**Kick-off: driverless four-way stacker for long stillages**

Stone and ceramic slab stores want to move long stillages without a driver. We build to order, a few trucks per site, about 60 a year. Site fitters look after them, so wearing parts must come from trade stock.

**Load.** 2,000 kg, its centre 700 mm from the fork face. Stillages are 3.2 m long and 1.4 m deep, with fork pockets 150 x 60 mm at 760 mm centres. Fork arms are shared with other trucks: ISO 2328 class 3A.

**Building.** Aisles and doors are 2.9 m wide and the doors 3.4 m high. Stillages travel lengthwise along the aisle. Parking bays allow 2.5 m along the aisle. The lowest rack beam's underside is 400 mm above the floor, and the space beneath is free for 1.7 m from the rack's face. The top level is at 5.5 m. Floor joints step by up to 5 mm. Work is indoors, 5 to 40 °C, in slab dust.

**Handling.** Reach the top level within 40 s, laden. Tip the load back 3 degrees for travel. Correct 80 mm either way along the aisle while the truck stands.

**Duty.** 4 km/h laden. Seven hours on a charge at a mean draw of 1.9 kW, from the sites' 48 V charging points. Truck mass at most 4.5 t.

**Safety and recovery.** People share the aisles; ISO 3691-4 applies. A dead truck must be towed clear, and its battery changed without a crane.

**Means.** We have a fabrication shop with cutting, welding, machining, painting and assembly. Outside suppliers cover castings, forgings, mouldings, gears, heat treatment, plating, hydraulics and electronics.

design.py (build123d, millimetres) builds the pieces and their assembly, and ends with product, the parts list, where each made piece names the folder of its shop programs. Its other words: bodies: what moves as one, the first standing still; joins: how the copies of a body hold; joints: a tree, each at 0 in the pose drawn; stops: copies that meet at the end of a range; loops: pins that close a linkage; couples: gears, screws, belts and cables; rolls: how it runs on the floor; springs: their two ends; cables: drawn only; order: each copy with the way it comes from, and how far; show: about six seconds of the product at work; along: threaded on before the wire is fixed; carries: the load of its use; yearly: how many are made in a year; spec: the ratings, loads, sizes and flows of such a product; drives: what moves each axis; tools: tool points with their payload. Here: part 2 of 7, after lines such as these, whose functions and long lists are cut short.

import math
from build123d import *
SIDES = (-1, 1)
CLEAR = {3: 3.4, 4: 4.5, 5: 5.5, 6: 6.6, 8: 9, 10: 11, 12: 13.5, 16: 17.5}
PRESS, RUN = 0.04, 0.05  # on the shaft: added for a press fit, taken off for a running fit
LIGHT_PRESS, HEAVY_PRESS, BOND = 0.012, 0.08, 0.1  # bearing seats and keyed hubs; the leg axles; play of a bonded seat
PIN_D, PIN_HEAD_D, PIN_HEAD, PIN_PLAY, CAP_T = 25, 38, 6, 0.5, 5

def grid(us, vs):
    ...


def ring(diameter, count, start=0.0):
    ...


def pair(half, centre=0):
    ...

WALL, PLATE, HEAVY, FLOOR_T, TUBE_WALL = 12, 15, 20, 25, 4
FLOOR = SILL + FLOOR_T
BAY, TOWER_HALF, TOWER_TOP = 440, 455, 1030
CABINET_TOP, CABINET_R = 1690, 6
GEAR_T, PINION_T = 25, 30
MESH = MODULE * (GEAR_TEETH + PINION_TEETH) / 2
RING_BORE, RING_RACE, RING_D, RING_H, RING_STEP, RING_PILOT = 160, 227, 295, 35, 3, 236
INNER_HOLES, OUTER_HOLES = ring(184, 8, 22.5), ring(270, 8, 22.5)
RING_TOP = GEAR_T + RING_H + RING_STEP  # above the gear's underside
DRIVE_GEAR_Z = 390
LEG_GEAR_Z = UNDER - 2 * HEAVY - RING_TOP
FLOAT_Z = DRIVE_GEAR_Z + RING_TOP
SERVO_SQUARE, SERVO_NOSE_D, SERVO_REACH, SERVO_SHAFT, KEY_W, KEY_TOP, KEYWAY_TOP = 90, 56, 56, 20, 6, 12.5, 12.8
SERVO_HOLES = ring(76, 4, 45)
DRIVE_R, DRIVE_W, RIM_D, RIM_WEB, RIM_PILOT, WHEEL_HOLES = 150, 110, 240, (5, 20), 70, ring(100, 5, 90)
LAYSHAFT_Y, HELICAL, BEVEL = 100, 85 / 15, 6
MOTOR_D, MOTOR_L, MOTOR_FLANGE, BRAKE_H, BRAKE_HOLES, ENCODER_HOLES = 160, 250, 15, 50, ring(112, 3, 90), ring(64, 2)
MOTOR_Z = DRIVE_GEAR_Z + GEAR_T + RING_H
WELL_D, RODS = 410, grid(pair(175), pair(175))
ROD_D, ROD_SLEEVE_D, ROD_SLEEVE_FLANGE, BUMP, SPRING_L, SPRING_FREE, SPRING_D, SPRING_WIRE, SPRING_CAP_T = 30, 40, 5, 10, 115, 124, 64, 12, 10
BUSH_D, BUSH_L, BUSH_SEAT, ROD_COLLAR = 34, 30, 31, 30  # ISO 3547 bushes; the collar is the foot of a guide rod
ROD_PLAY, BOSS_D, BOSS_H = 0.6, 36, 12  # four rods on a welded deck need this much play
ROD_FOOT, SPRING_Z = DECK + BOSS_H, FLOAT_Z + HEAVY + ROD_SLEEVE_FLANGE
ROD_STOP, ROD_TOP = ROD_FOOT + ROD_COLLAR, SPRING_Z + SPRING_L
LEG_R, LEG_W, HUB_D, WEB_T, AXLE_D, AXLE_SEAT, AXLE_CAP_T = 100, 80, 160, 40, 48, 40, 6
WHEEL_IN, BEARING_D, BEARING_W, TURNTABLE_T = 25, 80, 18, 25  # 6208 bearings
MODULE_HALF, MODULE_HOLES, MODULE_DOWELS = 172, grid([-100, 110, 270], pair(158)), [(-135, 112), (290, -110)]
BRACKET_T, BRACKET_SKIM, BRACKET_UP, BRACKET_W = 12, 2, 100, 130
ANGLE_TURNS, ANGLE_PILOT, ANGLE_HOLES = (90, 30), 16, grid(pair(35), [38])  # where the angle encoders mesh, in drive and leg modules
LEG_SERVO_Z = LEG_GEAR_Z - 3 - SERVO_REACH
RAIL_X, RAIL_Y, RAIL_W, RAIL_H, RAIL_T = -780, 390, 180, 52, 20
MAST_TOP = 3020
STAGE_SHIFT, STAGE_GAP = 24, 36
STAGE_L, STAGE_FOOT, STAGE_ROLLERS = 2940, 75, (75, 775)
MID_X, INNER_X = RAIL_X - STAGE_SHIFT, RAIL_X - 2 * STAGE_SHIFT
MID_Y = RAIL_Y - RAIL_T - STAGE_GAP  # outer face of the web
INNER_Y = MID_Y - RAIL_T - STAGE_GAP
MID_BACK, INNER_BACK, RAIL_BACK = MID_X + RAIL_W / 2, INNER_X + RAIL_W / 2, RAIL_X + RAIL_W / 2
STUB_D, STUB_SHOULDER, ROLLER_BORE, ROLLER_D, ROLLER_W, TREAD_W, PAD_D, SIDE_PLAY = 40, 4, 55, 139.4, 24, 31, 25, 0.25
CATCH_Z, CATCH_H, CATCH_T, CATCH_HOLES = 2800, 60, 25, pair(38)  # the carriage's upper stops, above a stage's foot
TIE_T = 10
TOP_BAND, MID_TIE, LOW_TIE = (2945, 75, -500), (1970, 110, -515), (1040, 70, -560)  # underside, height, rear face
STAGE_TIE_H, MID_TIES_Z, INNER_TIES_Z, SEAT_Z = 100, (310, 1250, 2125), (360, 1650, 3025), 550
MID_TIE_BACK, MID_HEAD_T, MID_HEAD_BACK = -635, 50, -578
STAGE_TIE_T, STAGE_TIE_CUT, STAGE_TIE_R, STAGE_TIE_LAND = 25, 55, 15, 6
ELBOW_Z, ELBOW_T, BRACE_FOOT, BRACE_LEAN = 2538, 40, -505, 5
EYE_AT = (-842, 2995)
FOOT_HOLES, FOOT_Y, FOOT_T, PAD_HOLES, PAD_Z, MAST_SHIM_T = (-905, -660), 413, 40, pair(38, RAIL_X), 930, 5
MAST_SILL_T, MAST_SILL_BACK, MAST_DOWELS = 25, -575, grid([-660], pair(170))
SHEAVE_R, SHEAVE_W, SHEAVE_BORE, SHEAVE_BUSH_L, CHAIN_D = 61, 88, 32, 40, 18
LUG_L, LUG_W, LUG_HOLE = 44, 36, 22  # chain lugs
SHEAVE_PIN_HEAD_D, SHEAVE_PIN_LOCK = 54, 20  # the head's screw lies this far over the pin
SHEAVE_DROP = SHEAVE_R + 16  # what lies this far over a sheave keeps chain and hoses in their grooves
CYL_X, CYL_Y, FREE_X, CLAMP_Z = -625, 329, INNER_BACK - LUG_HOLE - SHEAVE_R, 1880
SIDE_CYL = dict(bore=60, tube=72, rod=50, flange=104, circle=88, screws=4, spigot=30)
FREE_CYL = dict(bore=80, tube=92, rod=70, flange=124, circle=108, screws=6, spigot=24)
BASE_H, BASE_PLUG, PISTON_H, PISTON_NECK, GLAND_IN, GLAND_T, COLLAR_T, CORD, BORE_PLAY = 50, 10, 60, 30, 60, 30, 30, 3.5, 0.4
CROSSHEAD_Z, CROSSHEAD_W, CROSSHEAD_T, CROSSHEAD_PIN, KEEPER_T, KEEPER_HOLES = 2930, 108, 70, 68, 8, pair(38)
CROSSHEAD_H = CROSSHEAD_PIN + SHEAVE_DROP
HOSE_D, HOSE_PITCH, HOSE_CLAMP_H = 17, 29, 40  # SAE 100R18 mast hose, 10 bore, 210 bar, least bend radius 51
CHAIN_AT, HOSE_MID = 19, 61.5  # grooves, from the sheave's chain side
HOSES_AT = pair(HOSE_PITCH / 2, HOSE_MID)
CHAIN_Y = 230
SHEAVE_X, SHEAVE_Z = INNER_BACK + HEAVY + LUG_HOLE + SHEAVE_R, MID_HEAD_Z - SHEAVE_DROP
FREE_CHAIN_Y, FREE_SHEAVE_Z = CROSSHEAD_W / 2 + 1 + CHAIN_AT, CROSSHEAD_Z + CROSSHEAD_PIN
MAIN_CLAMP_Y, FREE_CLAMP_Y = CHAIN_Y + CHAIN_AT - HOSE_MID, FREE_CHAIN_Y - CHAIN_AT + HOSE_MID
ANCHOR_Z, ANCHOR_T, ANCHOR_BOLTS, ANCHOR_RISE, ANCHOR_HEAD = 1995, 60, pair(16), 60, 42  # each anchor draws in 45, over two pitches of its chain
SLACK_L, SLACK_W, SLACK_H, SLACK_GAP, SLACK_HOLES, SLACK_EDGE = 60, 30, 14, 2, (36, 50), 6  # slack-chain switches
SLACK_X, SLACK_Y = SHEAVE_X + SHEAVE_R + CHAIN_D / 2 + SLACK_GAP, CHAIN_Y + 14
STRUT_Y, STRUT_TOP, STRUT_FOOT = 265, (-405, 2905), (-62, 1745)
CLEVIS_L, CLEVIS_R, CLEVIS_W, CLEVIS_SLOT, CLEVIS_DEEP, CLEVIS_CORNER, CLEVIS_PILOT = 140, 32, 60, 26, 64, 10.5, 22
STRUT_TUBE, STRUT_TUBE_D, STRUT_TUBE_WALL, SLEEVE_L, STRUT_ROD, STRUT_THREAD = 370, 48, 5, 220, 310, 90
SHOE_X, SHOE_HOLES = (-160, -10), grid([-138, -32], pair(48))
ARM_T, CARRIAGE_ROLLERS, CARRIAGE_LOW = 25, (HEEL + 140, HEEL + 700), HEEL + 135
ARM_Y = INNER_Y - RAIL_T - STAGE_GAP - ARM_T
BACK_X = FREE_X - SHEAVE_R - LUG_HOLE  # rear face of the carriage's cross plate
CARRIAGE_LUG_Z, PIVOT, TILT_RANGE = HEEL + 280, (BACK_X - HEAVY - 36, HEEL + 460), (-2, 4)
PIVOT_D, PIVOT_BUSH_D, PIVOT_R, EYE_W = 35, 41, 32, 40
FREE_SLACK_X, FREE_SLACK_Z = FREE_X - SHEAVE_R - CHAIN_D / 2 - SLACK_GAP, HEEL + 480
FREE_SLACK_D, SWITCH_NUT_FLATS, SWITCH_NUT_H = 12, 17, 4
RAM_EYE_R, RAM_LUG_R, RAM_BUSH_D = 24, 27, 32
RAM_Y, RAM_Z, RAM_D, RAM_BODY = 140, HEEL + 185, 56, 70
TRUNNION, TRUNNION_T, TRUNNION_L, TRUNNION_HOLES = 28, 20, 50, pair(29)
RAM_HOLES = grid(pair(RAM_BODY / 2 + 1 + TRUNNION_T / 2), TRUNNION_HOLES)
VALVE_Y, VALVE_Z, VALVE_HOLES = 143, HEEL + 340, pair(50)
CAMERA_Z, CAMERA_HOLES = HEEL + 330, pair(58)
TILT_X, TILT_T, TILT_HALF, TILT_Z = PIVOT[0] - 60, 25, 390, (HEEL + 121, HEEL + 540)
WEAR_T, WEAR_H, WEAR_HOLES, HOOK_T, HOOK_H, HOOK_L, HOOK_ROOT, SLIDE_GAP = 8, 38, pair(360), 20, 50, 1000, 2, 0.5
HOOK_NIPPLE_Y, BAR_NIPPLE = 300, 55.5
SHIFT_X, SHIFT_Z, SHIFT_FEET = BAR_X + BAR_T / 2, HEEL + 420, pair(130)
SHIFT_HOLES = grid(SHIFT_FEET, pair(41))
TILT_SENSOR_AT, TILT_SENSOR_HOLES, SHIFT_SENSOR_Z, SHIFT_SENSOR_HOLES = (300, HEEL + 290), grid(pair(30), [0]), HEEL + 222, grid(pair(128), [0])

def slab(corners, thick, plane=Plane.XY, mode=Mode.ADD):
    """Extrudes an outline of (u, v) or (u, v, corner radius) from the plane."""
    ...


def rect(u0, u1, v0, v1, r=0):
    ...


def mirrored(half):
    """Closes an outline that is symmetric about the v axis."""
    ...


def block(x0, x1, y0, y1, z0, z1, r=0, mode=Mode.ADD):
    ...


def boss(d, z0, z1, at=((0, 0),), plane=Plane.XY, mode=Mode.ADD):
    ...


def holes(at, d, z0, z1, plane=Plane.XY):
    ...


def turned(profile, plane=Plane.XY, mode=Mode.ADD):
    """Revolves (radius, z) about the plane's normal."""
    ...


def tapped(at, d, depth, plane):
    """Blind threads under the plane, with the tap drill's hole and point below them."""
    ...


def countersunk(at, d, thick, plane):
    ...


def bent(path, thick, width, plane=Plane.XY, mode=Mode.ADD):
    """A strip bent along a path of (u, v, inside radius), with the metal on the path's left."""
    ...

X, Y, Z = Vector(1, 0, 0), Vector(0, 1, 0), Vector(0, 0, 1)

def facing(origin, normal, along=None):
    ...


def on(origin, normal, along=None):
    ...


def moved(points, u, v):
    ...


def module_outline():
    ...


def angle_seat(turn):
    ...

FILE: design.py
def make_end_cap():  # holds a pinion or a pin
    with BuildPart() as cap:
        boss(PIN_HEAD_D, 0, CAP_T)
        holes([(0, 0)], CLEAR[8], 0, CAP_T)
    return cap.part


# ---- Drive modules: z = 0 is the floor, the axle lies along y
AXLE = facing((0, 0, DRIVE_R), Y)
GEAR_ROOM = (DRIVE_R * 2 + 8, DRIVE_GEAR_Z - 28)
MOTOR_SHAFT, BRAKE_SHAFT = 19, 20  # with DIN 6885 keys


def make_gearbox_case():
    low, high = GEAR_ROOM
    with BuildPart() as case:
        turned([(0, low), (60, low), (100, low + 20), (115, high), (115, DRIVE_GEAR_Z), ((RING_BORE - RUN) / 2, DRIVE_GEAR_Z), ((RING_BORE - RUN) / 2, DRIVE_GEAR_Z + GEAR_T + 9), (RING_BORE / 2 - 1, DRIVE_GEAR_Z + GEAR_T + 10), (0, DRIVE_GEAR_Z + GEAR_T + 10)])
        boss(188, low, high, [(0, LAYSHAFT_Y)])
        block(-55, 55, 62, 150, DRIVE_R, low + 5, 20)
        turned([(0, 41), (58, 41), (62, 62), (102, 62), (102, 128), (70, 158), (0, 158)], AXLE)
        turned([(0, 40), (30.05, 40), (30.05, 69.9), (92, 69.9), (92, 120), (25.05, 120), (25.05, 145.1), (0, 145.1)], AXLE, Mode.SUBTRACT)  # oil bath
        turned([(0, DRIVE_R + 60), (15.05, DRIVE_R + 60), (15.05, low + 11.9), (86, low + 11.9), (86, low + 42.1), (0, low + 42.1)], Plane((0, LAYSHAFT_Y, 0)), Mode.SUBTRACT)
        turned([(0, low + 9.9), (20.05, low + 9.9), (20.05, low + 60.1), (15.05, low + 60.1), (15.05, MOTOR_Z), (0, MOTOR_Z)], mode=Mode.SUBTRACT)
        tapped(INNER_HOLES, 10, 18, Plane.XY.offset(DRIVE_GEAR_Z))
    return case.part


def make_gearbox_pinion():  # the gears of the bought box are drawn to their pitch circles
    low, r = GEAR_ROOM[0], LAYSHAFT_Y / (HELICAL + 1) - 0.1
    with BuildPart() as pinion:
        turned([(0, low + 10), (r, low + 10), (r, low + 45), (20, low + 45), (20, low + 60), (15, low + 60), (15, DRIVE_GEAR_Z + 30), (MOTOR_SHAFT / 2, DRIVE_GEAR_Z + 30), (MOTOR_SHAFT / 2, DRIVE_GEAR_Z - 12), (0, DRIVE_GEAR_Z - 12)])
        block(0, MOTOR_SHAFT / 2 + 2.8, *pair(KEY_W / 2), DRIVE_GEAR_Z - 10, DRIVE_GEAR_Z + 30, mode=Mode.SUBTRACT)
    return pinion.part


def make_gearbox_layshaft():
    low, r = GEAR_ROOM[0], LAYSHAFT_Y * HELICAL / (HELICAL + 1) - 0.1
    with BuildPart() as shaft:
        turned([(0, DRIVE_R + 64), (10.6, DRIVE_R + 64), (15, DRIVE_R + 90), (15, low + 12), (r, low + 12), (r, low + 42), (0, low + 42)])
    return shaft.part


def make_gearbox_axle():  # about z, with its wheel flange and crown wheel
    pilot, face = (RIM_PILOT - RUN) / 2, RIM_WEB[1]
    with BuildPart() as axle:
        turned([(0, face - 12), (pilot - 1, face - 12), (pilot, face - 11), (pilot, face), (66, face), (66, 40), (30, 40), (30, 70), (90, 70), (90, 84.7), (64, 89.1), (64, 82), (25, 82), (25, 145), (0, 145)])
        holes(WHEEL_HOLES, 12, face, 40)
    return axle.part


RIM_ENDS, RIM_LIP, RIM_BOSS = (-DRIVE_W / 2 - 12, DRIVE_W / 2), 3, 68


def rim_hollow(k, stock=0):
    """The cast face on side k of the web, from the bolt boss out to the rim's end, with 2 degrees of draft."""
    s, face, end, wall = SIDES[k], RIM_WEB[k], RIM_ENDS[k], RIM_D / 2 - 13
    return [(RIM_BOSS - stock, face + s * stock), (RIM_BOSS + 2, face - 2 * s), (wall - 8, face - 2 * s), (wall, face + 6 * s), (wall + (abs(end - face) - 6 + stock) * math.tan(math.radians(2)), end + s * stock)]


def make_drive_rim():  # the tread's mould closes on the lip
    r, (low, high), (near, far), bore = RIM_D / 2, RIM_ENDS, RIM_WEB, RIM_PILOT / 2
    with BuildPart() as rim:
        turned([(bore, near), *rim_hollow(0), (r + RIM_LIP - 1, low), (r + RIM_LIP, low + 1), (r + RIM_LIP, -high), (r, -high), (r, high - 1), (r - 1, high), *rim_hollow(1)[::-1], (bore + 1, far), (bore, far - 1)])
        holes(WHEEL_HOLES, CLEAR[12], near, far)
    return rim.part


def make_tyre(radius, width, core):
    bore = (core + BOND) / 2
    with BuildPart() as tyre:
        turned([(bore, -width / 2), (radius - 8, -width / 2), (radius, 5 - width / 2), (radius, width / 2 - 5), (radius - 8, width / 2), (bore, width / 2)])
    return tyre.part


def make_traction_stator():  # z = 0 is the flange; its spigot and the gearbox's share the slewing ring's bore
    r, top, spigot = MOTOR_D / 2, MOTOR_L, (RING_BORE - RUN) / 2
    with BuildPart() as motor:
        fins = [(r - 6 * (k % 4 in (1, 2)), 45 + 10 * (k // 2)) for k in range(36)]
        turned([(12.55, -8), (spigot - 1, -8), (spigot, -7), (spigot, 0), (107, 0), (107, MOTOR_FLANGE), (r, MOTOR_FLANGE), *fins, (r, top), (12.55, top), (12.55, top - 24.9), (43, top - 24.9), (43, 24.9), (12.55, 24.9)])
        block(r - 12, r + 26, -24, 24, top - 70, top - 8, 4)  # terminal box
        holes(INNER_HOLES, CLEAR[10], 0, MOTOR_FLANGE)
        tapped(BRAKE_HOLES, 6, 13, Plane.XY.offset(top))
    return motor.part


def make_traction_rotor():
    reach, low, high = DRIVE_GEAR_Z - 10 - MOTOR_Z, (MOTOR_SHAFT + LIGHT_PRESS) / 2, (BRAKE_SHAFT + LIGHT_PRESS) / 2
    with BuildPart() as rotor:
        turned([(0, reach), (low - 1, reach), (low, reach + 1), (low, reach + 41), (12.5, reach + 41), (12.5, 25), (42.5, 25), (42.5, MOTOR_L - 25), (12.5, MOTOR_L - 25), (12.5, MOTOR_L + 2), (high, MOTOR_L + 2),
                (high, MOTOR_L + 24), (5, MOTOR_L + 24), (5, MOTOR_L + BRAKE_H + 15), (0, MOTOR_L + BRAKE_H + 15)])
        block(6, MOTOR_SHAFT / 2 + 2.5, *pair(KEY_W / 2 - 0.01), reach + 4, reach + 36)
        block(6, KEY_TOP, *pair(KEY_W / 2 - 0.01), MOTOR_L + 4, MOTOR_L + 20)
    return rotor.part


def make_brake():  # its hand lever, reached through the hatch, frees the wheel for towing
    with BuildPart() as brake:
        turned([(16, 0), (64, 0), (64, BRAKE_H - 2), (62, BRAKE_H), (16, BRAKE_H), (16, 16.2), (49, 16.2), (49, 7.8), (16, 7.8)])
        block(-70, -62, -8, 8, 18, 100, 2)
        boss(16, 70, 110, [(-74, 0)])
        holes(BRAKE_HOLES, CLEAR[6], 0, BRAKE_H)
        tapped(ENCODER_HOLES, 4, 9, Plane.XY.offset(BRAKE_H))
    return brake.part


def make_brake_disc():
    with BuildPart() as disc:
        turned([(BRAKE_SHAFT / 2, 2), (15, 2), (15, 8), (48, 8), (48, 16), (15, 16), (15, 22), (BRAKE_SHAFT / 2, 22)])
        block(0, KEYWAY_TOP, *pair(KEY_W / 2), 2, 22, mode=Mode.SUBTRACT)
    return disc.part


def make_wheel_encoder():
    with BuildPart() as encoder:
        turned([(5.05, 0), (38, 0), (38, 3), (26, 3), (26, 30), (7, 30), (7, 40), (0, 40), (0, 17), (5.05, 17)])
        holes(ENCODER_HOLES, CLEAR[4], 0, 3)
    return encoder.part


def make_float_plate():
    with BuildPart() as plate:
        slab([(-212, -212, 36), (-90, -212), (-60, -262, 15), (60, -262, 15), (90, -212), (212, -212, 36), (212, 212, 36), (90, 212), (60, 262, 15), (-60, 262, 15), (-90, 212), (-212, 212, 36)], HEAVY)
        holes([(0, 0)], RING_PILOT, 0, HEAVY)
        holes(OUTER_HOLES, CLEAR[10], 0, HEAVY)
        holes(RODS, ROD_SLEEVE_D, 0, HEAVY)
        holes([(0, -MESH)], SERVO_NOSE_D, 0, HEAVY)
        holes(moved(SERVO_HOLES, 0, -MESH), CLEAR[6], 0, HEAVY)
        angle_seat(ANGLE_TURNS[0])
    return plate.part


def make_boss(plate, high):  # welded into a plate, z = 0; it gives a guide rod or a towing eye its length of thread
    with BuildPart() as collar:
        turned([(10, -plate), (BOSS_D / 2 - 1, -plate), (BOSS_D / 2, 1 - plate), (BOSS_D / 2, 0), (28, 0), (28, high - 1), (27, high), (10, high)])
    return collar.part


def make_guide_rod():  # z = 0 on its boss; M20 stud, and a shoulder that is the module's lower stop
    stop, top, r = ROD_COLLAR, ROD_TOP - ROD_FOOT, (ROD_D - ROD_PLAY) / 2
    with BuildPart() as rod:
        turned([(0, -26), (8, -26), (10, -24), (10, -4), (8.2, -4), (8.2, 0), (24, 0), (24, stop), (r, stop), (r, top - 1), (r - 1, top), (0, top)])
        holes([(0, stop / 2)], 13, -24, 24, Plane.YZ)  # for a tommy bar
        tapped([(0, 0)], 12, 23, Plane.XY.offset(top))
    return rod.part


def make_guide_sleeve():  # welded through the float plate, z = 0, with a bush in each end; the spring sits on its flange, and its ends are the module's stops
    r, bore, seat = (ROD_SLEEVE_D - RUN) / 2, BUSH_D / 2, SPRING_Z - FLOAT_Z
    neck, low, top = ROD_SLEEVE_D / 2 - 1, ROD_STOP - FLOAT_Z, ROD_TOP - BUMP - FLOAT_Z
    with BuildPart() as sleeve:
        turned([(bore, low), (r - 0.5, low), (r, low + 1), (r, HEAVY), (SPRING_D / 2, HEAVY), (SPRING_D / 2, seat), (neck, seat), (neck, top), (bore, top),
                (bore, top - BUSH_SEAT), (bore - 1, top - BUSH_SEAT), (bore - 1, low + BUSH_SEAT), (bore, low + BUSH_SEAT)])
    return sleeve.part


def make_wheel_spring():
    with BuildPart() as spring:
        boss(SPRING_D, 0, SPRING_L)
        holes([(0, 0)], SPRING_D - 2 * SPRING_WIRE, 0, SPRING_L)
    return spring.part


def make_spring_cap():
    with BuildPart() as cap:
        boss(SPRING_D + 2, 0, SPRING_CAP_T)
        holes([(0, 0)], CLEAR[12], 0, SPRING_CAP_T)
    return cap.part


# ---- Leg modules
WEB_TOP = LEG_GEAR_Z - TURNTABLE_T - LEG_R


def make_module_plate():
    with BuildPart() as plate:
        slab(module_outline(), HEAVY)
        holes([(0, 0)], RING_PILOT, 0, HEAVY)
        holes(OUTER_HOLES, CLEAR[10], 0, HEAVY)
        holes(MODULE_HOLES, CLEAR[12], 0, HEAVY)
        holes([(MESH, 0)], 96, 0, HEAVY)  # the pinion goes in here
        holes(MODULE_DOWELS, 12, 0, HEAVY)
        angle_seat(ANGLE_TURNS[1])
    return plate.part


def make_servo_bracket(faced=True):  # z = 0 is the servo's seat, faced and bored after welding, in one set-up with the slewing ring's
    with BuildPart() as bracket:
        bent([(-46, -BRACKET_SKIM), (BRACKET_UP, -BRACKET_SKIM, 26), (BRACKET_UP, LEG_GEAR_Z + RING_TOP - LEG_SERVO_Z)], BRACKET_T, BRACKET_W, Plane.XZ.offset(-BRACKET_W / 2))
        if faced:
            block(-46, SERVO_SQUARE / 2 + 3, *pair(BRACKET_W / 2), -BRACKET_SKIM, 0, mode=Mode.SUBTRACT)
        holes([(0, 0)], SERVO_NOSE_D, -BRACKET_SKIM, BRACKET_T)
        holes(SERVO_HOLES, CLEAR[6], -BRACKET_SKIM, BRACKET_T)
    return bracket.part


def make_turntable():  # z = 0 carries the gear; the pilot centres gear and slewing ring
    pilot, top = (RING_BORE - RUN) / 2, GEAR_T + 10
    with BuildPart() as table:
        turned([(0, -TURNTABLE_T), (109, -TURNTABLE_T), (110, 1 - TURNTABLE_T), (110, 0), (pilot, 0), (pilot, top - 1), (pilot - 1, top), (0, top)])
        holes(INNER_HOLES, 10, -TURNTABLE_T, 0)
    return table.part


def make_wheel_web():
    with BuildPart() as web:
        block(-60, 60, -55, WEB_TOP, -WEB_T / 2, WEB_T / 2)
        holes([(0, 0)], AXLE_D, -WEB_T / 2, WEB_T / 2)
    return web.part


def make_leg_axle():
    r, seat, end = (AXLE_D + HEAVY_PRESS) / 2, AXLE_SEAT / 2, WHEEL_IN + LEG_W - 0.5
    half = [(r, WHEEL_IN - 1), (r - 1, WHEEL_IN), (seat, WHEEL_IN), (seat, end - 1), (seat - 1, end), (0, end)]
    with BuildPart() as axle:
        turned([*[(a, -z) for a, z in half[::-1]], *half])
        for s in SIDES:
            tapped([(0, 0)], 12, 23, facing((0, 0, s * end), Z * s))
    return axle.part


def make_leg_hub():  # M7 seats: the outer rings turn with the wheel
    r, seat, end = HUB_D / 2, (BEARING_D - LIGHT_PRESS) / 2, LEG_W / 2
    half = [(seat - 4, end - BEARING_W), (seat, end - BEARING_W), (seat, end - 1), (seat + 1, end), (r - 1, end), (r, end - 1)]
    with BuildPart() as hub:
        turned([*half, *[(a, -z) for a, z in half[::-1]]])
    return hub.part


def make_bearing_inner():
    with BuildPart() as inner:
        turned([(AXLE_SEAT / 2, 0), (26, 0), (26, 4), (33, BEARING_W / 2), (26, BEARING_W - 4), (26, BEARING_W), (AXLE_SEAT / 2, BEARING_W)])
    return inner.part


def make_bearing_outer():
    with BuildPart() as outer:
        turned([(BEARING_D / 2, 0), (BEARING_D / 2, BEARING_W), (28, BEARING_W), (26.06, BEARING_W - 4), (33.06, BEARING_W / 2), (26.06, 4), (28, 0)])
    return outer.part


def make_bearing_spacer():
    with BuildPart() as spacer:
        boss(50, 0, LEG_W - 2 * BEARING_W)
        holes([(0, 0)], AXLE_SEAT + 1, 0, LEG_W)
    return spacer.part


def make_axle_cap():
    with BuildPart() as cap:
        boss(51, 0, AXLE_CAP_T)
        holes([(0, 0)], CLEAR[12], 0, AXLE_CAP_T)
    return cap.part


# ---- Outer mast
def mast_channel(length):
    """Hot-rolled, straightened mast channel, 140 between its tracks; web and flanges are equally thick and the corners square"""
    half = RAIL_W / 2
    slab(mirrored([(half, 0), (half, RAIL_H), (half - RAIL_T, RAIL_H), (half - RAIL_T, RAIL_T)]), length)


def make_outer_rail():  # the top band hides the eye's spare hole
    with BuildPart() as rail:
        mast_channel(MAST_TOP - FLOOR)
        holes(grid(pair(RAIL_X - EYE_AT[0]), [EYE_AT[1] - FLOOR]), 12, -RAIL_T, 0, Plane.XZ)
    return rail.part


def make_mast_sill():  # ties the rails' feet and carries the side cylinders, so that the mast is hoisted as one unit
    with BuildPart() as sill:
        block(RAIL_BACK, MAST_SILL_BACK, *pair(RAIL_Y), 0, MAST_SILL_T)
        holes(grid([CYL_X], pair(CYL_Y)), SIDE_CYL["spigot"] + 0.5, 0, MAST_SILL_T)
        holes(MAST_DOWELS, 12.5, 0, MAST_SILL_T)
    return sill.part


def u_tie(half, front, back, height, radius, thick=TIE_T):
    bent([(front, -half), (back, -half, radius), (back, half, radius), (front, half)], thick, height)


def make_top_band():
    with BuildPart() as band:
        u_tie(RAIL_Y + TIE_T, -804, TOP_BAND[2], TOP_BAND[1], 40)
    return band.part


def make_middle_tie():  # the main chains pull on it, off its plane
    with BuildPart() as tie:
        u_tie(RAIL_Y, RAIL_BACK, MID_TIE[2], MID_TIE[1], 2 * HEAVY, HEAVY)
        holes([(s * CHAIN_Y, ANCHOR_Z + ANCHOR_T / 2 - MID_TIE[0] + v) for s in SIDES for v in ANCHOR_BOLTS], CLEAR[12], -HEAVY, 0, Plane.YZ.offset(MID_TIE[2]))
    return tie.part


def make_low_tie():
    with BuildPart() as tie:
        u_tie(RAIL_Y + TIE_T, RAIL_X - RAIL_W / 2 + 15, LOW_TIE[2], LOW_TIE[1], 15)
        holes(grid(pair(MAIN_CLAMP_Y), [LOW_TIE[1] / 2]), 8, -TIE_T, 0, Plane.YZ.offset(LOW_TIE[2]))
    return tie.part


def make_top_shelf():  # drawn in (y, -x)
    with BuildPart() as shelf:
        slab(mirrored([(RAIL_Y + 24, 465, 70), (RAIL_Y + 24, 850, 12), (RAIL_Y, 850), (RAIL_Y, 535, 30)]), HEAVY)
    return shelf.part


def make_strut_lug():
    top, (x, z) = TOP_BAND[0] - HEAVY, STRUT_TOP
    with BuildPart() as lug:
        slab([(-530, top), (-530, z - 32), (x + 32, z - 32, 31), (x + 32, z + 32, 31), (-465, z + 32), (-465, top)], ARM_T)
        holes([STRUT_TOP], PIN_D, 0, ARM_T)
    return lug.part


def make_mast_elbow():
    with BuildPart() as elbow:
        slab([(-817, RAIL_Y), (-535, RAIL_Y, 20), (-535, STRUT_Y - 30), (-470, STRUT_Y - 30), (-470, RAIL_Y + 26, 50), (-817, RAIL_Y + 26, 10)], ELBOW_T)
        holes(grid([SLACK_X + u for u in SLACK_HOLES], [SLACK_Y]), CLEAR[5], 0, ELBOW_T)
    return elbow.part


BRACE_RISE = STRUT_TOP[1] - 32 - ELBOW_Z - ELBOW_T


def make_mast_brace():
    lean = BRACE_RISE * math.tan(math.radians(BRACE_LEAN))
    with BuildPart() as brace:
        slab([(-25, 0), (25, 0), (25 + lean, BRACE_RISE), (lean - 25, BRACE_RISE)], ARM_T)
    return brace.part


def make_mast_foot():  # its screws stand ahead of the rail and behind it, open to a driver from above
    with BuildPart() as foot:
        block(FOOT_HOLES[0] - 30, FOOT_HOLES[1] + 30, RAIL_Y, BAY - MAST_SHIM_T, 0, FOOT_T)
        holes(grid(FOOT_HOLES, [FOOT_Y]), CLEAR[16], 0, FOOT_T)
    return foot.part


MAST_PAD_T = BAY - MAST_SHIM_T - RAIL_Y


def make_mast_pad():
    with BuildPart() as pad:
        block(*pair(70, RAIL_X), *pair(30, PAD_Z), 0, MAST_PAD_T)
        holes(grid(PAD_HOLES, [PAD_Z]), 16, 0, MAST_PAD_T)
    return pad.part


def make_mast_shim():  # picked from 1 to 9 thick to fill the gap beside the pad once the mast stands
    with BuildPart() as shim:
        slab(rect(*pair(70, RAIL_X), PAD_Z - 30, PAD_Z + 50, 5), MAST_SHIM_T)
        holes(grid(PAD_HOLES, [PAD_Z]), 20, 0, MAST_SHIM_T)
    return shim.part


U_BOLT_R, FREE_BOLT_R = SIDE_CYL["tube"] / 2 + 4, FREE_CYL["tube"] / 2 + 4
U_BOLT_L, FREE_BOLT_L, FREE_CLAMP_Z = 74, 116, INNER_TIES_Z[1] + STAGE_TIE_H / 2


def make_clamp_plate():
    with BuildPart() as plate:
        slab([(RAIL_BACK, CLAMP_Z - 30), (CYL_X + 56, CLAMP_Z - 30, 10), (CYL_X + 56, CLAMP_Z + 30, 10), (RAIL_BACK, CLAMP_Z + 30)], TIE_T)
        holes(grid(pair(U_BOLT_R, CYL_X), [CLAMP_Z]), 10.5, 0, TIE_T)
    return plate.part


def make_clamp_saddle():
    with BuildPart() as saddle:
        block(-58, 58, -22, 22, 0, PLATE, 5)
        holes(grid(pair(U_BOLT_R), [0]), 12.5, 0, PLATE)
    return saddle.part


def make_u_bolt(r, leg):  # the legs point to +z
    with BuildPart() as bolt:
        with BuildLine(Plane.XZ) as path:
            Line((-r, leg), (-r, 0))
            ThreePointArc((-r, 0), (0, -r), (r, 0))
            Line((r, 0), (r, leg))
        with BuildSketch(Plane((-r, 0, leg))):
            Circle(4)
        sweep(path=path.line)
    return bolt.part


def make_eye_bolt():  # M12; the pair lifts the mast, not the truck
    with BuildPart() as eye:
        turned([(0, -19), (5, -19), (6, -18), (6, 0), (15, 0), (15, 5), (10, 11), (0, 11)])
        with Locations(Pos(0, 0, 28) * Rot(90, 0, 0)):
            Torus(21, 6)
    return eye.part


ANCHOR_L = MID_TIE[2] - HEAVY - SHEAVE_X - SHEAVE_R


def make_anchor_block():  # takes a main chain on the outer mast; z = 0 is its underside
    with BuildPart() as anchor:
        block(-20, ANCHOR_L, *pair(LUG_W / 2), 0, ANCHOR_T)
        holes([(0, 0)], CLEAR[16], 0, ANCHOR_T)
        tapped(grid([0], [ANCHOR_T / 2 + v for v in ANCHOR_BOLTS]), 12, 23, Plane.YZ.offset(ANCHOR_L))
    return anchor.part


# ---- Middle and inner stage: the outer mast's channel, each running on two rollers a side in the one outside it
def make_right_stage_rail():
    with BuildPart() as rail:
        mast_channel(STAGE_L)
        holes(grid([-STAGE_SHIFT], STAGE_ROLLERS), STUB_D, -RAIL_T, 0, Plane.XZ)
        holes(grid(CATCH_HOLES, [CATCH_Z + CATCH_H / 2]), 12, -RAIL_T, 0, Plane.XZ)  # used in the inner stage
    return rail.part


def make_left_stage_rail():
    with BuildPart() as rail:
        add(make_right_stage_rail())
        mirror(about=Plane.YZ, mode=Mode.REPLACE)
    return rail.part


def make_carriage_stop():  # shuts the inner rail 15 above the carriage's top roller
    with BuildPart() as stop:
        block(-60, 60, *pair(CATCH_H / 2), 0, CATCH_T, 6)
        holes(grid(CATCH_HOLES, [0]), CLEAR[12], 0, CATCH_T)
    return stop.part


def make_stage_tie():  # a solid profile that bears the raised mast's side sway; its cut corners pass the side cylinders' collars
    half = MID_Y - RAIL_H + STAGE_TIE_LAND + STAGE_TIE_T
    right = [(MID_TIE_BACK, half - STAGE_TIE_CUT, STAGE_TIE_R), (MID_TIE_BACK - STAGE_TIE_CUT, half, STAGE_TIE_R), (MID_BACK, half)]
    with BuildPart() as tie:
        bent([*[(x, -y, *r) for x, y, *r in right[::-1]], *right], STAGE_TIE_T, STAGE_TIE_H)
    return tie.part


def make_stage_head():  # drawn in (y, -x)
    with BuildPart() as head:
        slab(mirrored([(CYL_Y + 32, -MID_HEAD_BACK, 30), (CYL_Y + 32, -RAIL_BACK - 14, 10), (MID_Y - 4, -RAIL_BACK - 14), (MID_Y - 4, -MID_BACK), (85, -MID_BACK), (70, -MID_BACK - 15)]), MID_HEAD_T)
        holes(grid(pair(CYL_Y), [-CYL_X]), CLEAR[16], 0, MID_HEAD_T)
    return head.part


def make_sheave_lug():
    with BuildPart() as lug:
        slab([(-34, -34, 33), (34, -34, 33), (50, SHEAVE_DROP), (-50, SHEAVE_DROP)], WALL)
        holes([(0, 0)], PIN_D, 0, WALL)
        holes([(0, SHEAVE_PIN_LOCK)], 6, 0, WALL)  # for the pin's screw
    return lug.part


def make_inner_tie():
    with BuildPart() as tie:
        block(0, HEAVY, *pair(INNER_Y - 8), 0, STAGE_TIE_H)
        holes(grid(pair(FREE_BOLT_R), [STAGE_TIE_H / 2]), CLEAR[8], 0, HEAVY, Plane.YZ)
        holes(grid(pair(FREE_CLAMP_Y), [STAGE_TIE_H / 2]), 8, 0, HEAVY, Plane.YZ)
    return tie.part


def make_cylinder_saddle():  # steadies the free cylinder's top
    with BuildPart() as saddle:
        block(FREE_CYL["tube"] / 2, INNER_BACK - FREE_X, -30, 30, *pair(HEAVY / 2))
    return saddle.part


def make_chain_lug():  # x = 0 is the welded face
    with BuildPart() as lug:
        block(0, LUG_L, *pair(LUG_W / 2), 0, ARM_T)
        holes([(LUG_HOLE, 0)], CLEAR[16], 0, ARM_T)
    return lug.part


def make_cylinder_seat():  # a tie of the inner stage, thick enough for the free cylinder's twisting load; drawn in (y, -x)
    end, flange, axis = INNER_Y - 8, INNER_Y - RAIL_H - 4, INNER_BACK - FREE_X
    with BuildPart() as seat:
        slab(mirrored([(end, -HEAVY), (end, 0), (flange, 0, 3), (flange, 12), (48, 12, 15), (48, axis + 48, 15)]), STAGE_TIE_H)
        holes([(0, axis)], FREE_CYL["spigot"] + 0.5, 0, STAGE_TIE_H)
        tapped(grid(pair(MAIN_CLAMP_Y), [STAGE_TIE_H / 2]), 8, 14, Plane.XZ.offset(HEAVY))
    return seat.part


def make_hose_clamp():  # z = 0 on the tie
    with BuildPart() as clamp:
        block(*pair(HOSE_PITCH / 2 + 12), -15, 15, 0, HOSE_CLAMP_H)
        holes(grid(pair(HOSE_PITCH / 2), [LUG_HOLE]), HOSE_D, -15, 15, Plane.XZ)
        holes([(0, 0)], CLEAR[8], 0, HOSE_CLAMP_H)
    return clamp.part


def make_slack_switch():  # x = 0 faces the taut main chain; its screws stand along one edge, so that it overhangs the elbow
    with BuildPart() as switch:
        block(0, SLACK_L, SLACK_EDGE - SLACK_W, SLACK_EDGE, *pair(SLACK_H / 2), 3)
        holes(grid(SLACK_HOLES, [0]), 5, *pair(SLACK_H / 2))
    return switch.part


def make_free_switch():  # IEC 60947-5-2 barrel, through the carriage plate; z = 0 faces the taut free-lift chain
    with BuildPart() as switch:
        boss(FREE_SLACK_D, -SLACK_L, 0)
    return switch.part


def make_switch_nut():  # M12 x 1
    with BuildPart() as nut:
        hexagon(SWITCH_NUT_FLATS, 0, SWITCH_NUT_H)
        holes([(0, 0)], FREE_SLACK_D, 0, SWITCH_NUT_H)
    return nut.part


# ---- Rollers: z = 0 is the face of the plate that carries them
ROLLER_TOP, SHIM_T = STUB_SHOULDER + ROLLER_W, 0.5


def make_roller_stub():  # welded in its chamfer from behind, and dressed flush
    r, seat, end = STUB_D / 2 - 0.2, (ROLLER_BORE + LIGHT_PRESS) / 2, 0.5 - RAIL_T
    with BuildPart() as stub:
        turned([(0, end), (r - 7, end), (r, end + 7), (r, 0), (34, 0), (34, STUB_SHOULDER), (seat, STUB_SHOULDER), (seat, ROLLER_TOP - 1), (seat - 1, ROLLER_TOP), (PAD_D / 2 + 1, ROLLER_TOP), (PAD_D / 2, ROLLER_TOP - 1), (PAD_D / 2, ROLLER_TOP - 14), (0, ROLLER_TOP - 14)])
    return stub.part


def make_roller_inner():
    low, high, middle = STUB_SHOULDER, ROLLER_TOP, STUB_SHOULDER + ROLLER_W / 2
    with BuildPart() as inner:
        turned([(ROLLER_BORE / 2, low), (38, low), (38, middle - 7), (47, middle), (38, middle + 7), (38, high), (ROLLER_BORE / 2, high)])
    return inner.part


def make_roller_outer():  # its wide tread keeps the track under 600 MPa
    low, high, middle, r = STUB_SHOULDER, ROLLER_TOP, STUB_SHOULDER + ROLLER_W / 2, ROLLER_D / 2
    near, far = low - 0.5, low - 0.5 + TREAD_W
    with BuildPart() as outer:
        turned([(40, near), (r - 1, near), (r, near + 1), (r, far - 1), (r - 1, far), (40, far), (40, high), (38.06, middle + 7), (47.06, middle), (38.06, middle - 7)])
    return outer.part


def make_pad_shim():  # picked from 0.1 to 1 thick to set the welded mast's side play
    with BuildPart() as shim:
        boss(37, ROLLER_TOP, ROLLER_TOP + SHIM_T)
        holes([(0, 0)], PAD_D + 1, ROLLER_TOP, ROLLER_TOP + SHIM_T)
    return shim.part


def make_thrust_pad():  # keeps the roller on its stub and takes the side load
    r, face = (PAD_D + PRESS) / 2, STAGE_GAP - SIDE_PLAY
    with BuildPart() as pad:
        turned([(0, ROLLER_TOP - 12), (r - 1, ROLLER_TOP - 12), (r, ROLLER_TOP - 11), (r, ROLLER_TOP + SHIM_T), (32, ROLLER_TOP + SHIM_T), (32, face - 2), (30, face), (0, face)])
    return pad.part


# ---- Lift cylinders, single-acting plungers: oil fills both sides of the piston, which only guides, and the gland seals on the rod; c is SIDE_CYL or FREE_CYL
PORT_SUNK, PORT_FACE, BURST_L = 3, 28, 26
CUSHION_D, CUSHION_L, COLLAR_LAP, COLLAR_STEP, LEAD_IN = 20, 15, 6, 2.75, 8


def make_cylinder_base(c):  # the barrel's wall is welded right through in the bevel, with the plug as backing
    r, plug, spigot, well, top = c["tube"] / 2, (c["bore"] - BORE_PLAY) / 2, c["spigot"], CUSHION_D / 2, BASE_H + BASE_PLUG
    land = c["bore"] / 2 + 1
    with BuildPart() as base:
        turned([(0, -20), (spigot / 2 - 1, -20), (spigot / 2, -19), (spigot / 2, 0), (r, 0), (r, BASE_H - r + land), (land, BASE_H), (plug, BASE_H), (plug, top - 1), (plug - 1, top), (well, top), (well, 12), (0, 12)])
        holes([(0, BASE_H / 2)], 16, 0, r, Plane.YZ)  # oil port M16 x 1.5, ISO 9974
        holes([(0, BASE_H / 2)], PORT_FACE, r - PORT_SUNK, r, Plane.YZ)  # the flat that the valve seals on
    return base.part


def make_burst_valve():  # shuts if its hose fails; z = 0 is the sealing face
    with BuildPart() as valve:
        boss(16, -12, 0)
        hexagon(22, 0, BURST_L)
        holes([(0, 0)], 9, -12, BURST_L)
    return valve.part


def make_barrel(c, length):
    with BuildPart() as barrel:
        boss(c["tube"], 0, length)
        holes([(0, 0)], c["bore"], 0, length)
    return barrel.part


def gland_holes(c):
    return ring(c["circle"], c["screws"], 180 / c["screws"])


BLEED_Z = -24


def make_collar(c):  # z = 0 is the mouth; 20 degree lead-ins for the gland's ring and the piston's band
    r, bore, socket, low = c["flange"] / 2, c["bore"] / 2, c["tube"] / 2 + 0.2, -COLLAR_T - COLLAR_LAP
    wide = bore + COLLAR_STEP
    with BuildPart() as collar:
        turned([(socket, low), (r - 1, low), (r, low + 1), (r, 0), (wide + 1.1, 0), (wide, -3), (wide, LEAD_IN - COLLAR_T), (bore, -COLLAR_T), (socket, -COLLAR_T)])
        tapped(gland_holes(c), 8, 17, Plane.XY)
        holes([(0, BLEED_Z)], 6, 0, r, Plane.YZ)  # for the bleed screw, below the ring
    return collar.part


def make_bleed_screw():
    with BuildPart() as screw:
        boss(6, -12, 0)
        hexagon(10, 0, 5)
    return screw.part


SEAL_W, SEAL_Z = 4.7, -15  # groove for the gland's 3.5 mm ring, as deep as the collar's step
BAND_W, BAND_T, BAND_PLAY, BAND_Z, WIPER_W, WIPER_DEEP, WIPER_Z = 15, 1.5, 0.06, -8, 4, 4, 23  # grooves for guide strip and an ISO 6195 wiper
CUP_W, CUP_DEEP, CUP_Z, PISTON_BAND, PISTON_STUD = 8, 5, 11, 22, 28  # ISO 5597 groove


def groove(r, root, z, wide):
    return [(r, z), (root, z), (root, z + wide), (r, z + wide)]


def make_gland(c):  # z = 0 is the mouth; up its bore lie guide band, rod seal and wiper
    plug, wide, rod, rim = (c["bore"] - BORE_PLAY) / 2, c["bore"] / 2 + COLLAR_STEP, c["rod"] / 2, c["flange"] / 2
    bore, step = rod + BORE_PLAY / 2, LEAD_IN + 1 - COLLAR_T
    inside = [(bore + 1, -GLAND_IN), (bore, 1 - GLAND_IN), *groove(bore, rod + BAND_T, BAND_Z, BAND_W), *groove(bore, rod + CUP_DEEP, CUP_Z, CUP_W),
              *groove(bore, rod + WIPER_DEEP, WIPER_Z, WIPER_W)[:3], (rod + 2, WIPER_Z + WIPER_W), (rod + 2, GLAND_T)]
    with BuildPart() as gland:
        turned([(plug - 1, -GLAND_IN), (plug, 1 - GLAND_IN), (plug, step), (wide - 0.5, step), (wide - RUN, step + 1), *groove(wide - RUN, wide - COLLAR_STEP, SEAL_Z - SEAL_W / 2, SEAL_W), (wide - RUN, 0),
                (rim, 0), (rim, GLAND_T - 1), (rim - 1, GLAND_T), *inside[::-1]])
        holes(gland_holes(c), CLEAR[8], 0, GLAND_T)
    return gland.part

def make_piston(c):  # its nose enters the base, and its cross hole the gland, to cushion the ends of the stroke
    r, neck, nose, top = (c["bore"] - BORE_PLAY) / 2, c["rod"] / 2, (CUSHION_D - BORE_PLAY) / 2, PISTON_H + PISTON_NECK
    end = top + PISTON_STUD
    with BuildPart() as piston:
        turned([(0, top - 6), (5, top - 6), (5, -CUSHION_L), (nose - 1, -CUSHION_L), (nose, 3 - CUSHION_L), (nose, 0), (r - 1, 0), (r, 1), *groove(r, c["bore"] / 2 - BAND_T, PISTON_BAND, BAND_W), (r, PISTON_H - 1), (r - 1, PISTON_H),
                (neck, PISTON_H), (neck, top), (8.2, top), (8.2, top + 4), (10, top + 4), (10, end - 2), (8, end), (0, end)])
        holes([(0, top - 12)], 8, 0, neck, Plane.YZ)
    return piston.part


def make_band(bore):  # fabric-resin guide strip, sprung into its groove; its split is left out
    with BuildPart() as band:
        boss(bore + 2 * BAND_T - BAND_PLAY, 0.1, BAND_W - 0.1)
        holes([(0, 0)], bore, 0, BAND_W)
    return band.part


def make_rod_seal(c):  # U-cup, its lips toward the oil
    rod, root, low, high = c["rod"] / 2, c["rod"] / 2 + CUP_DEEP, 0.5, CUP_W - 0.5
    with BuildPart() as seal:
        turned([(rod - 0.3, low), (rod + 1.2, low), (rod + CUP_DEEP / 2, CUP_W / 2), (root - 1.2, low), (root + 0.3, low), (root - 0.1, high), (rod + 0.1, high)])
    return seal.part


def make_wiper(c):  # its lip scrapes the rod above the gland
    rod, top = c["rod"] / 2, GLAND_T - WIPER_Z + 1.5
    with BuildPart() as wiper:
        turned([(rod + 0.6, 0), (rod + WIPER_DEEP, 0), (rod + WIPER_DEEP, WIPER_W), (rod + 1.9, WIPER_W), (rod + 1.9, top - 2), (rod - 0.3, top), (rod + 0.6, WIPER_W)])
    return wiper.part


ROD_LEAD = (0.45, 2)  # starts inside the seals' lips, and eases them onto the rod


def make_piston_rod(c, length):
    r = c["rod"] / 2
    with BuildPart() as rod:
        turned([(0, 0), (r, 0), (r, length - ROD_LEAD[1]), (r - ROD_LEAD[0], length), (0, length)])
        tapped([(0, 0)], 20, PISTON_STUD + 4, facing((0, 0, 0), -Z))
        tapped([(0, 0)], 16, 29, Plane.XY.offset(length))
    return rod.part


def make_o_ring(bore):
    with BuildPart() as seal:
        Torus((bore + CORD) / 2, CORD / 2)
    return seal.part


CROSSHEAD_SEAT = 15


def make_crosshead():  # screwed to the rod before its pin goes in
    with BuildPart() as head:
        block(*pair(CROSSHEAD_T / 2), *pair(CROSSHEAD_W / 2), 0, CROSSHEAD_H)
        holes([(0, CROSSHEAD_PIN)], PIN_D, *pair(CROSSHEAD_W / 2), Plane.XZ)
        holes([(0, 0)], CLEAR[16], 0, CROSSHEAD_H)
        holes([(0, 0)], 25, CROSSHEAD_SEAT, CROSSHEAD_H)
        holes([(0, CROSSHEAD_PIN)], 6, 0, CROSSHEAD_T / 2, Plane.YZ)  # for the pin's screw
        tapped(grid([0], KEEPER_HOLES), 8, 15, Plane.XY.offset(CROSSHEAD_H))
    return head.part


def make_chain_keeper():  # spans both sheaves of the free lift
    with BuildPart() as keeper:
        block(-30, 30, *pair(CROSSHEAD_W / 2 + SHEAVE_W), 0, KEEPER_T, 8)
        holes(grid([0], KEEPER_HOLES), CLEAR[8], 0, KEEPER_T)
    return keeper.part


def make_sheave():  # one groove for an ISO 4347 LH1234 leaf chain and two for hoses
    rim, bore = SHEAVE_R + 6, SHEAVE_BORE / 2
    grooves = [(CHAIN_AT, 30, CHAIN_D), *[(z, HOSE_D + 1, HOSE_D) for z in HOSES_AT]]
    tread = [p for z, w, d in grooves for p in ((rim, z - w / 2), (SHEAVE_R - d / 2 - 0.5, z - w / 2), (SHEAVE_R - d / 2 - 0.5, z + w / 2), (rim, z + w / 2))]
    with BuildPart() as sheave:
        turned([(bore + 1, 0), (rim - 1, 0), (rim, 1), *tread, (rim, SHEAVE_W - 1), (rim - 1, SHEAVE_W), (bore + 1, SHEAVE_W), (bore, SHEAVE_W - 1), (bore, 1)])
    return sheave.part


def make_bush(d, outer, end):  # ISO 4379 or ISO 3547
    r, bore = (outer + PRESS) / 2, d / 2
    with BuildPart() as bush:
        turned([(bore + 0.5, 0), (r - 0.5, 0), (r, 0.5), (r, end - 0.5), (r - 0.5, end), (bore + 0.5, end), (bore, end - 0.5), (bore, 0.5)])
    return bush.part


def make_pin(grip, head=PIN_HEAD_D):  # z = 0 is under the head; an end cap is screwed to its tip
    r = (PIN_D - RUN) / 2
    with BuildPart() as pin:
        turned([(0, -PIN_HEAD), (head / 2 - 1, -PIN_HEAD), (head / 2, 1 - PIN_HEAD), (head / 2, 0), (r, 0), (r, grip - 1), (r - 1, grip), (0, grip)])
        tapped([(0, 0)], 8, 15, Plane.XY.offset(grip))
    return pin.part


def make_sheave_pin(grip):  # a screw through its head keeps it from turning in the lugs
    blank = make_pin(grip, SHEAVE_PIN_HEAD_D)
    with BuildPart() as pin:
        add(blank)
        holes([(SHEAVE_PIN_LOCK, 0)], CLEAR[6], -PIN_HEAD, 0)
    return pin.part


def make_crosshead_pin(grip):  # a screw in its cross hole, which lies level, keeps it from turning in the crosshead
    blank = make_pin(grip)
    with BuildPart() as pin:
        add(blank)
        holes([(0, (grip - PIN_PLAY) / 2)], CLEAR[6], *pair(PIN_D / 2), Plane.YZ)
    return pin.part


def make_pivot_pin(d, cheek, drilled=True):  # z = 0 is the end that a screw locks in its fork; grease enters at the other
    r, length = (d - RUN) / 2, EYE_W + 2 + 2 * cheek
    with BuildPart() as pin:
        turned([(0, 0), (r - 1, 0), (r, 1), (r, length - 1), (r - 1, length), (3, length), (3, length - 9), (2.5, length - 9), (2.5, length / 2 - 4), (0, length / 2 - 5.5)])
        if drilled:
            holes([(0, cheek / 2)], CLEAR[6], -r, r, Plane.XZ)
            holes([(0, length / 2)], 4, 0, r, Plane.YZ)
    return pin.part


def make_chain_anchor(grip):  # z = 0 is the lug's face toward the chain
    top = ANCHOR_RISE + ANCHOR_HEAD
    with BuildPart() as anchor:
        boss(16, -grip - 24, ANCHOR_RISE)
        slab([(-11, ANCHOR_RISE), (11, ANCHOR_RISE), (11, top, 10), (-11, top, 10)], 30, Plane.XZ.offset(-15))
    return anchor.part


# ---- Struts: z runs from a clevis pin toward the other
def make_clevis():
    with BuildPart() as clevis:
        with BuildSketch(Plane.XZ):
            Circle(CLEVIS_R)
            Rectangle(2 * CLEVIS_R, CLEVIS_L, align=(Align.CENTER, Align.MIN))
            Circle(PIN_D / 2, mode=Mode.SUBTRACT)
        extrude(amount=CLEVIS_W / 2, both=True)
        slab([(-CLEVIS_SLOT / 2, -CLEVIS_R), (CLEVIS_SLOT / 2, -CLEVIS_R), (CLEVIS_SLOT / 2, CLEVIS_DEEP, CLEVIS_CORNER), (-CLEVIS_SLOT / 2, CLEVIS_DEEP, CLEVIS_CORNER)], 2 * CLEVIS_R, Plane.YZ.offset(-CLEVIS_R), Mode.SUBTRACT)
        holes([(0, 0)], CLEVIS_PILOT, CLEVIS_DEEP - 10, CLEVIS_L)
    return clevis.part


def make_strut_rod():  # its M24 end sets the mast plumb
    pilot, end = CLEVIS_PILOT / 2 - 0.1, STRUT_ROD + STRUT_THREAD
    with BuildPart() as rod:
        turned([(0, -15), (pilot - 1, -15), (pilot, -14), (pilot, 0), (17.5, 0), (17.5, STRUT_ROD), (9.9, STRUT_ROD), (9.9, STRUT_ROD + 6), (12, STRUT_ROD + 6), (12, end - 2), (10, end), (0, end)])
    return rod.part


def make_strut_tube():
    with BuildPart() as tube:
        boss(STRUT_TUBE_D, 0, STRUT_TUBE)
        holes([(0, 0)], STRUT_TUBE_D - 2 * STRUT_TUBE_WALL, 0, STRUT_TUBE)
    return tube.part


def make_strut_sleeve():
    pilot = STRUT_TUBE_D / 2 - STRUT_TUBE_WALL - 0.2
    with BuildPart() as sleeve:
        turned([(0, -15), (pilot - 1, -15), (pilot, -14), (pilot, 0), (26, 0), (28, 2), (28, SLEEVE_L - 6), (22, SLEEVE_L), (0, SLEEVE_L)])
        tapped([(0, 0)], 24, 70, Plane.XY.offset(SLEEVE_L))
    return sleeve.part


def make_strut_shoe():
    with BuildPart() as shoe:
        slab(rect(*SHOE_X, -68, 68, 10), WALL)
        holes(SHOE_HOLES, CLEAR[12], 0, WALL)
    return shoe.part


def make_shoe_lug():
    (x, z), foot = STRUT_FOOT, CABINET_TOP + WALL
    with BuildPart() as lug:
        slab([(SHOE_X[0] + 30, foot), (SHOE_X[1] - 8, foot), (x + 26, z + 33, 22), (x - 28, z + 33, 22)], ARM_T)
        holes([STRUT_FOOT], PIN_D, 0, ARM_T)
    return lug.part


# ---- Carriage, tilt plate and fork frame
def pivot_nose():
    x, z = PIVOT
    return [(x - PIVOT_R + 2, z + PIVOT_R, 24), (x - PIVOT_R + 2, z - PIVOT_R, 24)]


def make_carriage_arm():
    z, front, back = PIVOT[1], BACK_X - HEAVY - 14, INNER_X + 50
    low, high = CARRIAGE_ROLLERS[0] - 55, CARRIAGE_ROLLERS[1] + 55
    with BuildPart() as arm:
        slab([(front, low, 10), (back, low, 30), (back, high, 30), (front, high, 10), (front, z + PIVOT_R), *pivot_nose(), (front, z - 60)], ARM_T)
        holes(grid([INNER_X], CARRIAGE_ROLLERS), STUB_D, 0, ARM_T)
        holes([PIVOT], PIVOT_D, 0, ARM_T)
    return arm.part


def make_pivot_cheek():  # forms a fork with the arm, so that the tilt pin is in double shear
    (x, z), face = PIVOT, BACK_X - HEAVY
    with BuildPart() as cheek:
        slab([(face, z + PIVOT_R), *pivot_nose(), (face, z - 60)], ARM_T)
        holes([PIVOT], PIVOT_D, 0, ARM_T)
        holes([(x, ARM_T / 2)], 6, -z - PIVOT_R, -z, Plane.XZ)
    return cheek.part


def make_carriage_plate():
    with BuildPart() as plate:
        slab(rect(*pair(ARM_Y), CARRIAGE_LOW, CARRIAGE_ROLLERS[1] + 30), HEAVY)
        slab(rect(-130, 130, PIVOT[1] + 60, CARRIAGE_ROLLERS[1] - 40, 30), HEAVY, mode=Mode.SUBTRACT)
        holes(grid(pair(VALVE_Y), [VALVE_Z]), 50, 0, HEAVY)  # hoses and cable to the front
        holes(grid(pair(RAM_Y), [RAM_Z]), 68, 0, HEAVY)
        holes([p for s in SIDES for p in moved(RAM_HOLES, s * RAM_Y, RAM_Z)], 10, 0, HEAVY)
        holes(grid(pair(FREE_CHAIN_Y), [FREE_SLACK_Z]), FREE_SLACK_D + 0.5, 0, HEAVY)
        holes([(s * VALVE_Y, VALVE_Z + v) for s in SIDES for v in VALVE_HOLES] + grid(CAMERA_HOLES, [CAMERA_Z]), 6, 0, HEAVY)
    return plate.part


RAM_LEVER = PIVOT[1] - RAM_Z
RAM_OUT = BACK_X + TRUNNION - PIVOT[0]  # from the trunnions to the eye
RAM_RANGE = tuple(round(math.hypot(RAM_OUT + RAM_LEVER * math.sin(a), RAM_LEVER * (1 - math.cos(a))) - RAM_OUT, 1) for a in map(math.radians, TILT_RANGE))
RAM_PISTON = (17, 37)


def make_tilt_barrel():  # z = 0 is the trunnions' axis, the rod points to -z
    front, low, high = 2 - TRUNNION, RAM_PISTON[0] - RAM_RANGE[1], RAM_PISTON[1] - RAM_RANGE[0]
    with BuildPart() as barrel:
        boss(RAM_BODY - 1, front, 64)
        block(*pair(RAM_BODY / 2), *pair(RAM_BODY / 2), -20, 20, 6)
        boss(PIN_D - RUN, *pair(RAM_BODY / 2 + TRUNNION_T), plane=Plane.YZ)
        turned([(0, front), (16 + RUN, front), (16 + RUN, low), (RAM_D / 2, low), (RAM_D / 2, high), (0, high)], mode=Mode.SUBTRACT)
    return barrel.part


def make_trunnion_block():  # x = 0 lies on the carriage plate
    with BuildPart() as bearing:
        block(0, TRUNNION_L, -40, 40, 0, TRUNNION_T)
        holes([(TRUNNION, 0)], RAM_BUSH_D, 0, TRUNNION_T)
        holes(grid(TRUNNION_HOLES, [TRUNNION_T / 2]), CLEAR[10], 0, TRUNNION_L, Plane.YZ)
    return bearing.part


def make_tilt_rod():
    low, high = RAM_PISTON
    with BuildPart() as rod:
        turned([(0, -RAM_OUT), (16, -RAM_OUT), (16, low), (RAM_D / 2 - RUN, low), (RAM_D / 2 - RUN, high), (0, high)])
        boss(2 * RAM_EYE_R, *pair(EYE_W / 2), [(0, -RAM_OUT)], Plane.YZ)
        holes([(0, -RAM_OUT)], RAM_BUSH_D, *pair(EYE_W / 2), Plane.YZ)
    return rod.part


def make_ram_lug():
    face = TILT_X + TILT_T - PIVOT[0]
    with BuildPart() as lug:
        slab([(face, -RAM_LUG_R), (RAM_EYE_R, -RAM_LUG_R, 15), (RAM_EYE_R, RAM_LUG_R, 15), (face, RAM_LUG_R)], PLATE)
        holes([(0, 0)], PIN_D, 0, PLATE)
        holes([(0, PLATE / 2)], 6, -RAM_LUG_R, 0, Plane.XZ)  # for the pin's screw
    return lug.part


def make_tilt_plate():
    with BuildPart() as plate:
        slab(rect(*pair(TILT_HALF), *TILT_Z), TILT_T)
        slab(rect(-105, 105, CAMERA_Z - 60, CAMERA_Z + 130, 30), TILT_T, mode=Mode.SUBTRACT)
        holes(moved(SHIFT_HOLES, 0, SHIFT_Z), 10, 0, TILT_T)
        holes(moved(TILT_SENSOR_HOLES, *TILT_SENSOR_AT) + moved(SHIFT_SENSOR_HOLES, 0, SHIFT_SENSOR_Z), 5, 0, TILT_T)
        for s, z in zip(SIDES, TILT_Z):
            tapped(grid(WEAR_HOLES, [0]), 6, 13, facing((0, z, TILT_T / 2), Y * s))
    return plate.part


def make_tilt_lug():
    (x, z), face = PIVOT, TILT_X + TILT_T
    with BuildPart() as lug:
        slab([(face, z - 70), (x + PIVOT_R, z - 30, 28), (x + PIVOT_R, z + PIVOT_R, 28), (face, z + PIVOT_R)], EYE_W)
        holes([PIVOT], PIVOT_BUSH_D, 0, EYE_W)
    return lug.part


def make_wear_cap():  # nylon channel over an edge of the tilt plate; a grease groove runs along each of its three faces, and its corners clear the hook's weld
    half = TILT_T / 2
    side = half + WEAR_T
    with BuildPart() as cap:
        slab(mirrored([(2, 1.5), (2, 0), (side - 5, 0), (side, 5), *groove(side, side - 1.5, WEAR_H / 2 - 2, 4), (side, WEAR_H), (half, WEAR_H), (half, WEAR_T)]), 2 * TILT_HALF, Plane.XY.offset(-TILT_HALF))
        countersunk(grid([0], WEAR_HOLES), 6, WEAR_T, Plane.XZ)
    return cap.part


HOOK_W = TILT_T + 2 * (WEAR_T + SLIDE_GAP) + HOOK_T
HOOK_NIPPLES = [on(((HOOK_W + HOOK_T) / 2, 0, HOOK_NIPPLE_Y), -Y), on((0, HOOK_T + WEAR_H / 2, HOOK_NIPPLE_Y), -X)]
